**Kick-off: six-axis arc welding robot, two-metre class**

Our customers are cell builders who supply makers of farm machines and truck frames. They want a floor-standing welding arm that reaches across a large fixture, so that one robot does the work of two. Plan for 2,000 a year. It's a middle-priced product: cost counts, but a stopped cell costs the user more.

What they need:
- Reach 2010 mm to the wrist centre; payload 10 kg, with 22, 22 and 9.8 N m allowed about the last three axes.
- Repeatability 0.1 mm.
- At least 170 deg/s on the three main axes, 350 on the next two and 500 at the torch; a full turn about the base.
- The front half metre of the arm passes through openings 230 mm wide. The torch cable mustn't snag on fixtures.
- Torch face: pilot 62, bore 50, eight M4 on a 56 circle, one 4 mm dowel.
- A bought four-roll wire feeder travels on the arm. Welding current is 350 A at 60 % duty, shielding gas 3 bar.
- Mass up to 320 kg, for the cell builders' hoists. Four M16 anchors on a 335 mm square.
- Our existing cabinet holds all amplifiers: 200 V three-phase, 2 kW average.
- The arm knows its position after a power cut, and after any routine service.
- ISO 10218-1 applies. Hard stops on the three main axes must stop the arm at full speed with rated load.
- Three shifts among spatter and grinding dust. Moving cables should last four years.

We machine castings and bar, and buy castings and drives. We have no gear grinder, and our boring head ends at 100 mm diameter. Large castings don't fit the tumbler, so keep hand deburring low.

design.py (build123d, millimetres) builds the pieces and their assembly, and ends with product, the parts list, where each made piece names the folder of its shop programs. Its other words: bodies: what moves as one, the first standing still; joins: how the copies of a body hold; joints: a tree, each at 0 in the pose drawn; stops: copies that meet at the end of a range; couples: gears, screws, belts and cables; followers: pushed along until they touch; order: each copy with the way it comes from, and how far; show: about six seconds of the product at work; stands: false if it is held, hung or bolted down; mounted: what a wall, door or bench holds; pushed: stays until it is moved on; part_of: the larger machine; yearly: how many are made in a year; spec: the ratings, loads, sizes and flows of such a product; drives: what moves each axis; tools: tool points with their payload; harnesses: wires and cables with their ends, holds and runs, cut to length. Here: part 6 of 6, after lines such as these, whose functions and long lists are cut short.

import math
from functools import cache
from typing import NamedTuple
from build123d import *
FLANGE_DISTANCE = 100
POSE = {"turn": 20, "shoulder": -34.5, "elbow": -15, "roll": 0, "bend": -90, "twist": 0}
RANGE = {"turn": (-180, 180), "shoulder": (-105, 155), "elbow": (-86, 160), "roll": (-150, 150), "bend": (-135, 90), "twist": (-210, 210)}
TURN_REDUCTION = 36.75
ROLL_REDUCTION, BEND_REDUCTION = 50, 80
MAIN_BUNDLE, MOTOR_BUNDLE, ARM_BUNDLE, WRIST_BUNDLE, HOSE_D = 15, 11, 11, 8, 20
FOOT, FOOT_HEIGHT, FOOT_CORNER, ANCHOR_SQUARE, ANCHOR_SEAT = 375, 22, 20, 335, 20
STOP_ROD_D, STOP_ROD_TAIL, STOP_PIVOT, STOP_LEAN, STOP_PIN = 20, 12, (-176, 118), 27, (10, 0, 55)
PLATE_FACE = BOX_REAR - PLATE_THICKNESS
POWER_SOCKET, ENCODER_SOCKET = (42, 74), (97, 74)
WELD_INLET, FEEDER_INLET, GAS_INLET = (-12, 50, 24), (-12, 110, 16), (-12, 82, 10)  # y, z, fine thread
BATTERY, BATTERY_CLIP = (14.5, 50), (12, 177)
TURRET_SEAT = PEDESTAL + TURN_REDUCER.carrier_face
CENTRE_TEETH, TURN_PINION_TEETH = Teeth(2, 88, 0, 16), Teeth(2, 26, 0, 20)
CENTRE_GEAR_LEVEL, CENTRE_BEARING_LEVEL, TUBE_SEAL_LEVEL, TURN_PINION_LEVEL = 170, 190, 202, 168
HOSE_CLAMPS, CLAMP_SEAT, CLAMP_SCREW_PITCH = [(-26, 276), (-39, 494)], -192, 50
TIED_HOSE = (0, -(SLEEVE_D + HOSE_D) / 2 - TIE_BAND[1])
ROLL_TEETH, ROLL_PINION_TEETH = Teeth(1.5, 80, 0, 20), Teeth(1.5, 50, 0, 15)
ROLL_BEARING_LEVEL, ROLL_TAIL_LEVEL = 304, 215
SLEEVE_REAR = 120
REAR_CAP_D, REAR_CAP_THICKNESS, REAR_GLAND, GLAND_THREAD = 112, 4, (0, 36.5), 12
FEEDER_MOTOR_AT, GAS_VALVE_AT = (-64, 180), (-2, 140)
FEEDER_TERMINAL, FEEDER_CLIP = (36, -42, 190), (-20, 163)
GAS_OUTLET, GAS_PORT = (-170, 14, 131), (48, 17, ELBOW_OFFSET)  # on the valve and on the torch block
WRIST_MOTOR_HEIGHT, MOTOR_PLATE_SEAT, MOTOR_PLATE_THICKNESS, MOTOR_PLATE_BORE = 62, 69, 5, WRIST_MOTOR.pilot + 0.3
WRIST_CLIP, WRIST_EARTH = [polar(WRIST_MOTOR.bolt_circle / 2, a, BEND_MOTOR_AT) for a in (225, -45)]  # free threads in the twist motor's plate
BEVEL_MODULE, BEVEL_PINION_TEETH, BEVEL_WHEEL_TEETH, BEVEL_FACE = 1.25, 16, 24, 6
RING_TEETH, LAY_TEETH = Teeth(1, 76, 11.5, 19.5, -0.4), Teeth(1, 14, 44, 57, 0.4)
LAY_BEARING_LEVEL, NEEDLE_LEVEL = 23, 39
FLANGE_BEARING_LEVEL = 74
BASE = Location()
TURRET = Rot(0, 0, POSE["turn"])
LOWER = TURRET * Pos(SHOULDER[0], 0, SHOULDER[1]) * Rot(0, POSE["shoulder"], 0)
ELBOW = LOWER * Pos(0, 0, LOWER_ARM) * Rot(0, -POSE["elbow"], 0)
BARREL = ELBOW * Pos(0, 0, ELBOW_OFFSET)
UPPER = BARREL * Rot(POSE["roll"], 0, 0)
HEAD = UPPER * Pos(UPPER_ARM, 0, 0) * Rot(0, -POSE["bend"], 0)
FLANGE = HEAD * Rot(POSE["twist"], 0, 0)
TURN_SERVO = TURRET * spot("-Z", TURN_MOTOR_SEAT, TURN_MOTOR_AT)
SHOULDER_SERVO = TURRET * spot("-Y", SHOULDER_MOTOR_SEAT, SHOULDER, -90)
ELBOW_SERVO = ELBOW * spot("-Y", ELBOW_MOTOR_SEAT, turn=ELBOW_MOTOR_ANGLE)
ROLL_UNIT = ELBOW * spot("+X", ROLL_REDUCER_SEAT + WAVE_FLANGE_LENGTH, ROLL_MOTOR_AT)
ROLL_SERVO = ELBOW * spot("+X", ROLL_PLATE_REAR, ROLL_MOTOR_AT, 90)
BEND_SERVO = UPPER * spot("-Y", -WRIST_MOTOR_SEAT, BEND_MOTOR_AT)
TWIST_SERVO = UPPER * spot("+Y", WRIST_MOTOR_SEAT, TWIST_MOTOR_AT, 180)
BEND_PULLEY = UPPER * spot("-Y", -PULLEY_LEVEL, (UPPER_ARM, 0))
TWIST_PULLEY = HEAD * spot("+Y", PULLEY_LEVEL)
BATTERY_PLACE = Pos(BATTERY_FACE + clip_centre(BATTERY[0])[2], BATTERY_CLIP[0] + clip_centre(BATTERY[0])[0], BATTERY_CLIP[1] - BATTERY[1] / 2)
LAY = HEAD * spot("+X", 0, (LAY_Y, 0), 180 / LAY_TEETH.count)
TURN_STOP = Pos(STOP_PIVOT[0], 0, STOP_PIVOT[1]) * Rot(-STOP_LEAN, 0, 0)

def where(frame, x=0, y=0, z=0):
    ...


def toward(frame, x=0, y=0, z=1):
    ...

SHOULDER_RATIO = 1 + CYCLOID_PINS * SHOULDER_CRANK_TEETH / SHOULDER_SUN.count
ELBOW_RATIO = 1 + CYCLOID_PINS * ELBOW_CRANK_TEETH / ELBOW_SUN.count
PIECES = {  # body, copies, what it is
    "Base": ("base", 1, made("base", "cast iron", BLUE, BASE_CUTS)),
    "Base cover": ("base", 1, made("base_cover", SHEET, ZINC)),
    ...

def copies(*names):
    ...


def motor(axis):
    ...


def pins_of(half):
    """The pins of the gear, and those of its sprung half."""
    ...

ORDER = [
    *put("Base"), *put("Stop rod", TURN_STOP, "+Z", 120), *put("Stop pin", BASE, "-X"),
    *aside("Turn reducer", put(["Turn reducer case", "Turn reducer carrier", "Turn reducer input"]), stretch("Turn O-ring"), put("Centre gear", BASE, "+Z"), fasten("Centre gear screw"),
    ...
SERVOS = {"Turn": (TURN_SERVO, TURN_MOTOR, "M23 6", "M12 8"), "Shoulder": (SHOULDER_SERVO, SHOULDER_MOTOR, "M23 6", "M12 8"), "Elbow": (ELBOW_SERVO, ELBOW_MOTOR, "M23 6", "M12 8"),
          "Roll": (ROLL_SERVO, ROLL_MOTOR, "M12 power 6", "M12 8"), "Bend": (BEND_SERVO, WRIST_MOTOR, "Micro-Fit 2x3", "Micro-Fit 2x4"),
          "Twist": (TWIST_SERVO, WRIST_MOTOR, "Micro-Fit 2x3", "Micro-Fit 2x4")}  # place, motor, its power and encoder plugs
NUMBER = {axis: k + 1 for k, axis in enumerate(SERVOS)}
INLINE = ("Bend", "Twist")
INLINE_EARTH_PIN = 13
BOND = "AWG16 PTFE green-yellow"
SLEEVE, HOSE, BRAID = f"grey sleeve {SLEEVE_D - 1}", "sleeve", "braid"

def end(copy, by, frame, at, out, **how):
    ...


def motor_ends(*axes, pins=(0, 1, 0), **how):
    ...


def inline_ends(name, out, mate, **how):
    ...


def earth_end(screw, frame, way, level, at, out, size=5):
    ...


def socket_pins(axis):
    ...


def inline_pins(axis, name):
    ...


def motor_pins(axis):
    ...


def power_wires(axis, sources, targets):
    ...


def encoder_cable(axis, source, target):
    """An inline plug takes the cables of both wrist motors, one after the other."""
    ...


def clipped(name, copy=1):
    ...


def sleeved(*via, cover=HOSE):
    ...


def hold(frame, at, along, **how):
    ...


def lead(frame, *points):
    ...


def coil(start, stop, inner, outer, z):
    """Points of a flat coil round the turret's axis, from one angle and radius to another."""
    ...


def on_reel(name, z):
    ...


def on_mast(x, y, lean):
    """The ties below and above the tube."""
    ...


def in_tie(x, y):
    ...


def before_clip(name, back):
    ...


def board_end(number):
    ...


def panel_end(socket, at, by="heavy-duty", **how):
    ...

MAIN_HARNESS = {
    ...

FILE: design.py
    "runs": [["power", 79, "box"], *[[name, 168, *lead(BASE, (-315, -55, 34), (-295, -30, 72), (-280, 14, 66)), "box"] for name in ("earth", "bond")],
             *[[f"board {n + 1}", length, "board"] for n, length in enumerate((58, 53, 45, 42, 43, 47))], ["board", 92, "box"], ["box", 18.1, "base"],
             sleeved("reel", 1770, *coil(-40, 830, 75, 128, 16), *lead(BASE, (-165, 60, 16), (-205, 46, 28)), "base"),
             sleeved("reel", 83, "window", 77, *lead(TURRET, (-38, 9, 18), (-14, 5, 36)), "mast 1", 166.1, "mast 2", 143, *lead(TURRET, (-17, -2, 241), (-38, -17, 247), (-72, -32, 243)),
                     "turret 1", 120, *lead(TURRET, (-75, -124, 234)), "turret 2"),
             sleeved("turret 2", 25.4, "sleeve 1", cover=BRAID),
             sleeved("turret 2", 305, *lead(TURRET, (20, -112, 220), (95, -70, 222), (120, 0, 234)), "motors"),
             sleeved("motors", 215, *lead(TURRET, (135, 112, 255), (180, 122, 310), (170, 116, 348)), "Turn power"),
             ["motors", 245, *lead(TURRET, (125, 125, 260), (140, 140, 350), (130, 120, 392)), "Turn encoder"],
             sleeved("motors", 215, *lead(TURRET, (120, 108, 272), (132, 165, 318)), "Shoulder power"),
             ["motors", 290, *lead(TURRET, (114, 106, 275), (124, 170, 322), (148, 252, 360)), "Shoulder encoder"],
             sleeved("sleeve 1", 484, *lead(TURRET, (88, -146, 282), (136, -152, 358), (152, -156, 445), (137, -153, 510), (109, -148, 560)), "tie", 143.2, "sleeve 2", cover=SLEEVE),
             sleeved("sleeve 2", 45, "arm 1", 75.5, "arm bond", 55.5, "arm 2", 45, "sleeve 3", cover=BRAID), ["arm bond", 75, "arm earth"],
             sleeved("sleeve 3", 454, *lead(LOWER, (-22, -158, 640)), *lead(ELBOW, (0, -172, 0), (65, -172, 66)), "sleeve 4", cover=SLEEVE),
             sleeved("sleeve 4", 69, "elbow", cover=BRAID),
             ["elbow", 120, *lead(ELBOW, (240, -158, 196), (250, -157, 215)), "wrist power"],
             ["elbow", 160, *lead(ELBOW, (245, -166, 202), (255, -160, 238)), "wrist encoder"],
             ["elbow", 136, *lead(ELBOW, (232, -150, 184), (240, -146, 194), (222, -154, 198), (184, -154, 199)), "elbow earth"],
             sleeved("elbow", 335, *lead(ELBOW, (235, -150, 200), (242, -115, 175), (200, -70, 144), (180, -36, 130), (172, -8, 100), (163, 15, 68)), "grommet"),
             sleeved("grommet", 170, *lead(ELBOW, (158, 95, 85), (135, 140, 115)), "Elbow power"),
             ["grommet", 220, *lead(ELBOW, (155, 120, 85), (110, 180, 100)), "Elbow encoder"],
             sleeved("elbow", 195, *lead(ELBOW, (225, -178, 205), (215, -182, 240), (175, -174, 244), (150, -166, 243)), "roll"),
             sleeved("roll", 95, "Roll power"), ["roll", 115, "Roll encoder"]],
    "wires": [["PE", "power.37", "earth.1", "AWG12 PTFE green-yellow"], ["PE", "bond.1", "arm earth.1", BOND], ["PE", "arm earth.1", "elbow earth.1", BOND],
              ["PE", "elbow earth.1", f"wrist power.{INLINE_EARTH_PIN}", BOND],
              *[wire for axis in SERVOS for wire in power_wires(axis, socket_pins(axis), inline_pins(axis, "wrist") if axis in INLINE else motor_pins(axis))]],
    "cables": [encoder_cable(axis, f"board {n}", "wrist encoder" if axis in INLINE else f"{axis} encoder") for axis, n in NUMBER.items()],
}
WRIST_HARNESS = {
    "name": "Wrist", "after": "Gland-1",
    "ends": {**inline_ends("main", -1, "Main.wrist", fitted_in_place=True), **motor_ends(*INLINE),
             "earth": earth_end("Wrist earth screw-1", UPPER, "+Y", MOTOR_PLATE_SEAT + MOTOR_PLATE_THICKNESS, WRIST_EARTH, (-1, 0, 1), 4)},
    "holds": {"plugs": hold(ELBOW, (142, -158, 236), (-1, 0.2, 0)), "gland": hold(BARREL, (SLEEVE_REAR - 12, *REAR_GLAND), (1, 0, 0), by="Gland-1"),
              "forearm": clipped("Wrist clip"), "fork": hold(UPPER, (772, 62, 51), (1, 0, 0)), "twist": hold(UPPER, (801, -5, 46), (0, -1, 0.2))},
    "runs": [["main power", 52, "plugs"], ["main encoder", 51, "plugs"], sleeved("plugs", 232, *lead(ELBOW, (110, -135, 238), (100, -90, 252), (70, -50, 252), (66, -12, 240)), "gland"),
             sleeved("gland", 690, *lead(UPPER, (145, 0, 32), (200, 0, 32), (260, 0, 32), (320, 0, 32), (480, 0, 58), (660, 15, 48), (705, 42, 52)), "forearm"), ["forearm", 34, "fork"],
             ["fork", 55, *lead(UPPER, (792, 58, 51)), "Bend power"], ["fork", 80, *lead(UPPER, (797, 54, 44), (803, 48, 60)), "Bend encoder"], ["forearm", 50, "earth"],
             ["fork", 86, *lead(UPPER, (798, 42, 42)), "twist"], ["twist", 62, "Twist power"], ["twist", 70, "Twist encoder"]],
    "wires": [["PE", f"main power.{INLINE_EARTH_PIN}", "earth.1", BOND], *[wire for axis in INLINE for wire in power_wires(axis, inline_pins(axis, "main"), motor_pins(axis))]],
    "cables": [encoder_cable(axis, "main encoder", f"{axis} encoder") for axis in INLINE],
}
SUPPLY_NETS = [("+24V", "red", 0.1), ("GND", "black", 0.1)]
SIGNAL_NETS = [*SUPPLY_NETS, *[(f"D{n}{pole}", colour, 0) for n in NUMBER.values() for pole, colour in (("+", "blue"), ("-", "yellow"))], *SUPPLY_NETS, ("FG", "screen", 0)]
SIGNAL_LEAD = {
    "name": "Signal", "after": "Board screw-4",
    "ends": {"socket": panel_end("Encoder socket", ENCODER_SOCKET, amps=10), "board": board_end(1)},
    "runs": [["socket", 260, *lead(BASE, (-275, 70, 100), (-262, 0, 118), (-280, -70, 105)), "board"]],
    "cables": [{"kind": "16x0.14 screened twisted-pair cable", "d": 6.5, "from": "socket", "to": "board",
                "cores": [[net, str(k + 1), str(k + 1), colour, amps] for k, (net, colour, amps) in enumerate(SIGNAL_NETS)]}],
}
# Both battery sockets are led to the hatch, and come out of it with their slack: the new cell goes on the free one before the old one comes off
BATTERY_PLUG, SPARE_PLUG = (-292, -22, 180), (-300, 24.5, 178)
BATTERY_EXTENSION = {
    "name": "Backup", "after": "Board screw-4",
    "ends": {"board 1": board_end(8), "board 2": board_end(9), "socket 1": end("Connector box-1", "JST SM 2", BASE, BATTERY_PLUG, (1, 0, 0), row=[0, 0, 1], mates="Battery.plug"),
             "socket 2": end("Connector box-1", "JST SM 2", BASE, SPARE_PLUG, (1, 0, 0), row=[0, 0, 1], keyed="either socket serves")},
    "holds": {"clip": clipped("Lead clip"), "board": hold(BASE, (-312, -28, 122), (0.3, -1, 0))},
    "runs": [["board 1", 50, "board"], ["board 2", 60, "board"], ["board", 34, "clip"],
             *[["clip", 135, *lead(BASE, (-300, y / 2, 146), (-262, y, 160)), f"socket {k + 1}"] for k, (_, y, _) in enumerate((BATTERY_PLUG, SPARE_PLUG))]],
    "wires": [[net, f"board {n}.{pin}", f"socket {n}.{pin}", f"AWG26 {colour}", 0.001] for n in (1, 2) for pin, net, colour in ((1, f"CELL{n}", "red"), (2, "BAT-", "black"))],
}
BATTERY_LEAD = {
    "name": "Battery", "after": "Connector plate screw-8",
    "ends": {"cell": end("Battery-1", "lead", BATTERY_PLACE, (BATTERY[0] / 2, 0, 4), (1, 0, 0)),
             "plug": end("Connector box-1", "JST SM 2", BASE, BATTERY_PLUG, (-1, 0, 0), row=[0, 0, 1], mates="Backup.socket 1")},
    "runs": [{"via": ["cell", 110, *lead(BASE, (-295, 2, 165), (-305, 0, 192), (-318, -18, 188)), "plug"], "cover": "twisted"}],
    "wires": [["CELL1", "cell.1", "plug.1", "AWG26 red", 0.001], ["BAT-", "cell.2", "plug.2", "AWG26 black", 0.001]],
}
FEEDER_NETS = [("MOTOR+", "red", 3.4), ("MOTOR-", "black", 3.4), ("VALVE+", "yellow", 0.3), ("VALVE-", "blue", 0.3)]
WELDING_HOSE = {
    "name": "Welding", "after": "Box screw-4",
    "ends": {"current in": end("Welding inlet-1", "screw", BASE, (PLATE_FACE + 12, *WELD_INLET[:2]), (1, 0, 0), mm2=16, amps=90),
             "feeder in": end("Feeder inlet-1", "solder", BASE, (PLATE_FACE + 12, *FEEDER_INLET[:2]), (1, 0, 0)),
             "gas in": end("Gas inlet-1", "fitting", BASE, (PLATE_FACE + 12, *GAS_INLET[:2]), (1, 0, 0)),
             "current": end("Feeder block-1", "screw", ELBOW, FEEDER_TERMINAL, (-1, 0, 0), mm2=16, amps=90),
             "motor": end("Feeder motor-1", "ferrule", ELBOW, (-32, 46, FEEDER_MOTOR_AT[1]), (1, 0, 0)),
             "valve": end("Gas valve-1", "ferrule", ELBOW, (-148, 14, 151), (0, 1, 0)),
             "gas": end("Gas valve-1", "fitting", ELBOW, (-156, 14, 137), (0, 1, 0))},
    "holds": {"box": before_clip("Base hose clip", 15), "base": clipped("Base hose clip"), "reel": on_reel("hose", 39.5), **on_mast(12.5, -8, 0.8),
              "riser": clipped("Hose clip"), "rim": clipped("Hose clip", 2), "tie": in_tie(*TIED_HOSE),
              **{f"clamp {k + 1}": hold(LOWER, (x, CLAMP_SEAT - HOSE_D / 2, z), (0, 0, 1), by=f"Hose clamp-{k + 1}", after=f"Hose clamp-{k + 1}") for k, (x, z) in enumerate(HOSE_CLAMPS)},
              "feeder clip": clipped("Feeder clip"), "feeder back": hold(ELBOW, (14, 46, 150), (-1, 0.6, -0.2))},
    "runs": [["current in", 69.3, "box"], ["feeder in", 100, "box"], ["gas in", 82, "box"], ["box", 15.1, "base"],
             sleeved("reel", 1500, *coil(195, -470, 78, 146, 40), *lead(BASE, (-182, -48, 43)), "base"),
             sleeved("reel", 124, *lead(TURRET, (-25, -71, 40), (13, -33, 40)), "mast 1", 169, "mast 2", 166, *lead(TURRET, (2, 5, 250), (-25, 4, 263), (-65, 3, 262), (-96, 2, 274)),
                     "riser", 205, *lead(TURRET, (-126, -5, 324), (-150, -30, 336), (-162, -70, 325), (-145, -115, 304)),
                     "rim", 735, *lead(TURRET, (-68, -210, 278), (-24, -242, 242), (30, -252, 226), (80, -242, 244), (114, -220, 288), (137, -196, 342), (153, -178, 400), (155, -170, 455),
                                       (141, -172, 510), (112, -178, 560)), "tie", 140, "clamp 1", 219, "clamp 2",
                     570, *lead(LOWER, (-75, -190, 640)), *lead(ELBOW, (-135, -120, 40), (-90, -55, 145)), "feeder clip"),
             ["feeder clip", 66, "current"], ["feeder clip", 140, *lead(ELBOW, (25, -18, 162), (36, 16, 156)), "feeder back"], ["feeder back", 55, "motor"],
             *[["feeder back", 210, *lead(ELBOW, (-64, 52, 132), (-130, 54, 138)), target] for target in ("valve", "gas")]],
    "wires": [*[["WELD", f"current in.{k}", f"current.{k}", "16 mm2 silicone black", 68] for k in (1, 2, 3, 4)],
              *[[net, f"feeder in.{k + 1}", f"{net[:-1].lower()}.{k % 2 + 1}", f"AWG20 PTFE {colour}", amps] for k, (net, colour, amps) in enumerate(FEEDER_NETS)]],
    "cables": [{"kind": "PTFE hose 6x4 black", "d": 6, "from": "gas in", "to": "gas"}],
}
GAS_HOSE = {
    "name": "Gas", "after": "Box screw-4",
    "ends": {"valve": end("Gas valve-1", "fitting", ELBOW, GAS_OUTLET, (0, 0, -1)), "block": end("Feeder block-1", "fitting", ELBOW, GAS_PORT, (0, 1, 0))},
    "runs": [["valve", 335, *lead(ELBOW, (-150, 68, 124), (-64, 76, 122), (20, 72, 142), (48, 52, 186)), "block"]],
    "cables": [{"kind": "PU hose 6x4 black", "d": 6, "from": "valve", "to": "block"}],
}
HARNESSES = [MAIN_HARNESS, WRIST_HARNESS, SIGNAL_LEAD, BATTERY_EXTENSION, BATTERY_LEAD, WELDING_HOSE, GAS_HOSE]


# ---------------------------------------------------------------- motion
def hinge(name, on, moves, frame, axis=(0, 0, 1)):
    travel = {"range": [end - POSE[name] for end in RANGE[name]]} if name in RANGE else {}
    return {"name": name, "type": "hinge", "on": on, "moves": moves, "at": where(frame), "axis": toward(frame, *axis)} | travel


def geared(follows, drive, ratio, follower, driver, **how):
    return {"follows": follows, "drive": drive, "ratio": ratio, "between": copies(follower, driver)} | how


def drive(joint, rated, peak, speed, **how):
    return {"joint": joint, "by": copies(*motor(joint.title())[:2]), "rated": rated, "peak": peak, "speed": speed, "brake": True} | how


def move(seconds, **angles):
    return {"move": {joint: angle - POSE[joint] for joint, angle in angles.items()}, "seconds": seconds}


product = {
    "name": "Six-axis arc welding robot, 2010 mm reach",
    "yearly": 2000,
    "pieces": {name: entry for name, (_, _, entry) in PIECES.items()},
    "bodies": {body: copies(*[name for name in PIECES if PIECES[name][0] == body]) for body, _, _ in PIECES.values()},
    "joins": [
        # Seals, cap and m6 dowels are sold oversize, the 10 shafts are ground to k5 and the standoffs clinch; all are drawn at their nominal sizes
        *[[copy, f"{seat}-1", "press"] for name, seat in (
            ("Standoff", "Connector plate"), ("Stop pin", "Base"), ("Tube seal", "Turret"), ("Turn motor seal", "Turret"), ("Shoulder motor seal", "Turret"),
            ("Centre bearing inner ring", "Centre gear"), ("Elbow motor seal", "Elbow housing"), ("Roll front seal", "Roll ring"), ("Roll rear seal", "Roll gear"),
            ("Roll tail bearing inner ring", "Roll gear"), ("Roll plate dowel", "Elbow housing"), ("Roll pinion dowel", "Roll flexspline"), ("Tube dowel", "Arm tube"),
            ("Input bearing outer ring", "Twist sleeve"), ("Input bearing inner ring", "Input shaft"), ("Head dowel", "Wrist head"),
            ("Pinion bearing outer ring", "Twist sleeve"), ("Pinion bearing inner ring", "Bevel pinion"),
            ("Head bearing outer ring", "Wrist head"), ("Head cap", "Wrist head"), ("Lay bearing inner ring", "Lay shaft"),
            ("Lay needle bearing", "Lay collar"), ("Flange seal", "Bearing holder"), ("Bore seal", "Wrist head"),
            ("Input seal", "Twist sleeve"), ("Bevel pin", "Input shaft"), ("Bevel pin", "Bevel pinion"), ("Feeder guide", "Feeder body")) for copy in copies(name)],
        *[[pin, f"{seat}-1", "press"] for pair in (("Roll pinion", "Roll scissor"), ("Ring gear", "Ring scissor")) for seat, pins in zip(pair, pins_of(pair[1])) for pin in pins],
        *[[copy, f"{seat}-1", "glue"] for name, seat in (("Liner", "Forearm"), ("Lead guard", "Roll sleeve"), ("Rating plate", "Base")) for copy in copies(name)],
        ["Battery clip-1", "Battery-1", "clamp"],
        ["Hose tie-1", "Tie mount-1", "tie"],
    ],
    "joints": [
        hinge("turn", "base", "turret", TURRET * Pos(0, 0, TURRET_SEAT)),
        hinge("shoulder", "turret", "lower arm", LOWER, (0, 1, 0)),
        hinge("elbow", "lower arm", "elbow", ELBOW, (0, -1, 0)),
        hinge("roll", "elbow", "upper arm", BARREL * Pos(ROLL_BEARING_LEVEL, 0, 0), (1, 0, 0)),
        hinge("bend", "upper arm", "head", HEAD, (0, -1, 0)),
        hinge("twist", "head", "flange", HEAD * Pos(FLANGE_BEARING_LEVEL, 0, 0), (1, 0, 0)),
        hinge("centre gear", "turret", "centre gear", TURRET * Pos(0, 0, CENTRE_BEARING_LEVEL)),
        hinge("turn rotor", "turret", "turn rotor", TURN_SERVO, (0, 0, -1)),
        hinge("shoulder rotor", "turret", "shoulder rotor", SHOULDER_SERVO, (0, 0, -1)),
        hinge("elbow rotor", "elbow", "elbow rotor", ELBOW_SERVO),
        hinge("roll pinion", "elbow", "roll pinion", ROLL_UNIT),
        hinge("roll rotor", "elbow", "roll rotor", ROLL_SERVO),
        hinge("bend input", "upper arm", "bend input", BEND_PULLEY),
        hinge("bend rotor", "upper arm", "bend rotor", BEND_SERVO),
        hinge("lay shaft", "head", "lay shaft", LAY * Pos(0, 0, LAY_BEARING_LEVEL)),
        hinge("twist input", "head", "twist input", TWIST_PULLEY),
        hinge("twist rotor", "upper arm", "twist rotor", TWIST_SERVO),
        hinge("turn stop", "base", "turn stop", TURN_STOP, (1, 0, 0)) | {"range": [0, 2 * STOP_LEAN]},
    ],
    "stops": [{"joint": "turn stop", "at": angle, "between": copies("Stop rod", "Base")} for angle in (0, 2 * STOP_LEAN)],
    "followers": [{"joint": "turn stop", "between": copies("Stop rod", "Turret"), "pushed": True}],
    "couples": [
        geared("centre gear", "turn", -TURN_REDUCTION, "Turn reducer input", "Turn reducer carrier", unit=True),
        geared("turn rotor", "centre gear", -CENTRE_TEETH.count / TURN_PINION_TEETH.count, "Turn pinion", "Centre gear"),
        geared("shoulder rotor", "shoulder", SHOULDER_RATIO, "Shoulder input gear", "Shoulder reducer carrier", unit=True),
        geared("elbow rotor", "elbow", -ELBOW_RATIO, "Elbow input gear", "Elbow reducer carrier", unit=True),
        geared("roll pinion", "roll", -ROLL_TEETH.count / ROLL_PINION_TEETH.count, "Roll pinion", "Roll gear"),
        geared("roll rotor", "roll pinion", -ROLL_REDUCTION, "Roll wave generator", "Roll flexspline", unit=True),
        geared("bend input", "bend", -BEND_REDUCTION, "Bend wave generator", "Bend flexspline", unit=True),
        {"follows": "bend rotor", "drive": "bend input", "between": copies("Bend motor pulley", "Bend pulley"), "belt": "Bend belt-1"},
        geared("lay shaft", "twist", -RING_TEETH.count / LAY_TEETH.count, "Lay shaft", "Ring gear"),
        geared("twist input", "lay shaft", -BEVEL_WHEEL_TEETH / BEVEL_PINION_TEETH, "Bevel pinion", "Bevel wheel"),
        # The twist motor also follows the bend axis, ten turns to three, so that the flange keeps its angle; only its part in the twist is listed
        {"follows": "twist rotor", "drive": "twist input", "between": copies("Twist motor pulley", "Twist pulley"), "belt": "Twist belt-1"},
    ],
    # The motor's torque times the ratio, at 80 % efficiency (70 % with strain wave gears), or what gears, belt and bearings bear if that is less.
    "drives": [drive("turn", 530, 1400, 197), drive("shoulder", 960, 2700, 190), drive("elbow", 320, 1000, 210),
               drive("roll", 35, 85, 410), drive("bend", 34, 74, 410), drive("twist", 13.5, 35, 610, **{"with": "bend"})],
    "tools": [{"on": "Tool flange-1", "at": where(FLANGE, FLANGE_DISTANCE), "payload_kg": 10}],
    "harnesses": HARNESSES,
    "order": ORDER,
    "show": [
        move(1.6, turn=-45, shoulder=30, elbow=5, roll=40, bend=-60, twist=-120),
        move(1, turn=-15, shoulder=17, elbow=-12, roll=20, bend=-55, twist=-60) | {"steady": True},
        move(1, turn=15, shoulder=17, elbow=-12, roll=-20, bend=-55, twist=30) | {"steady": True},
        move(1, turn=45, shoulder=30, elbow=5, roll=-40, bend=-60, twist=120) | {"steady": True},
        move(0.9, turn=55, shoulder=10, elbow=20, roll=-120, bend=30, twist=180),
        move(1.5, **POSE),
    ],
    "stands": False,
    "mounted": copies("Base"),
    "part_of": "arc welding cell",  # its baseplate takes the anchor bolts
    "spec": {"grams": 280000, "volts": 200, "watts": 2000, "mates": [["Tool flange-1", "PCD 56"], ["Base-1", f"holes {ANCHOR_SQUARE}"]],
             "loads": [{"on": "Tool flange-1", "newtons": 98, "way": [0, 0, -1], "at": where(FLANGE, FLANGE_DISTANCE)},
                       *[{"joint": joint, "newton_metres": moment} for joint, moment in (("roll", 22), ("bend", 22), ("twist", 9.8))]],
             "flows": [{"of": "argon", "bar": 3, "in": where(BASE, PLATE_FACE - 15, *GAS_INLET[:2]), "out": where(BARREL, 60), "bore": 2}]},
}
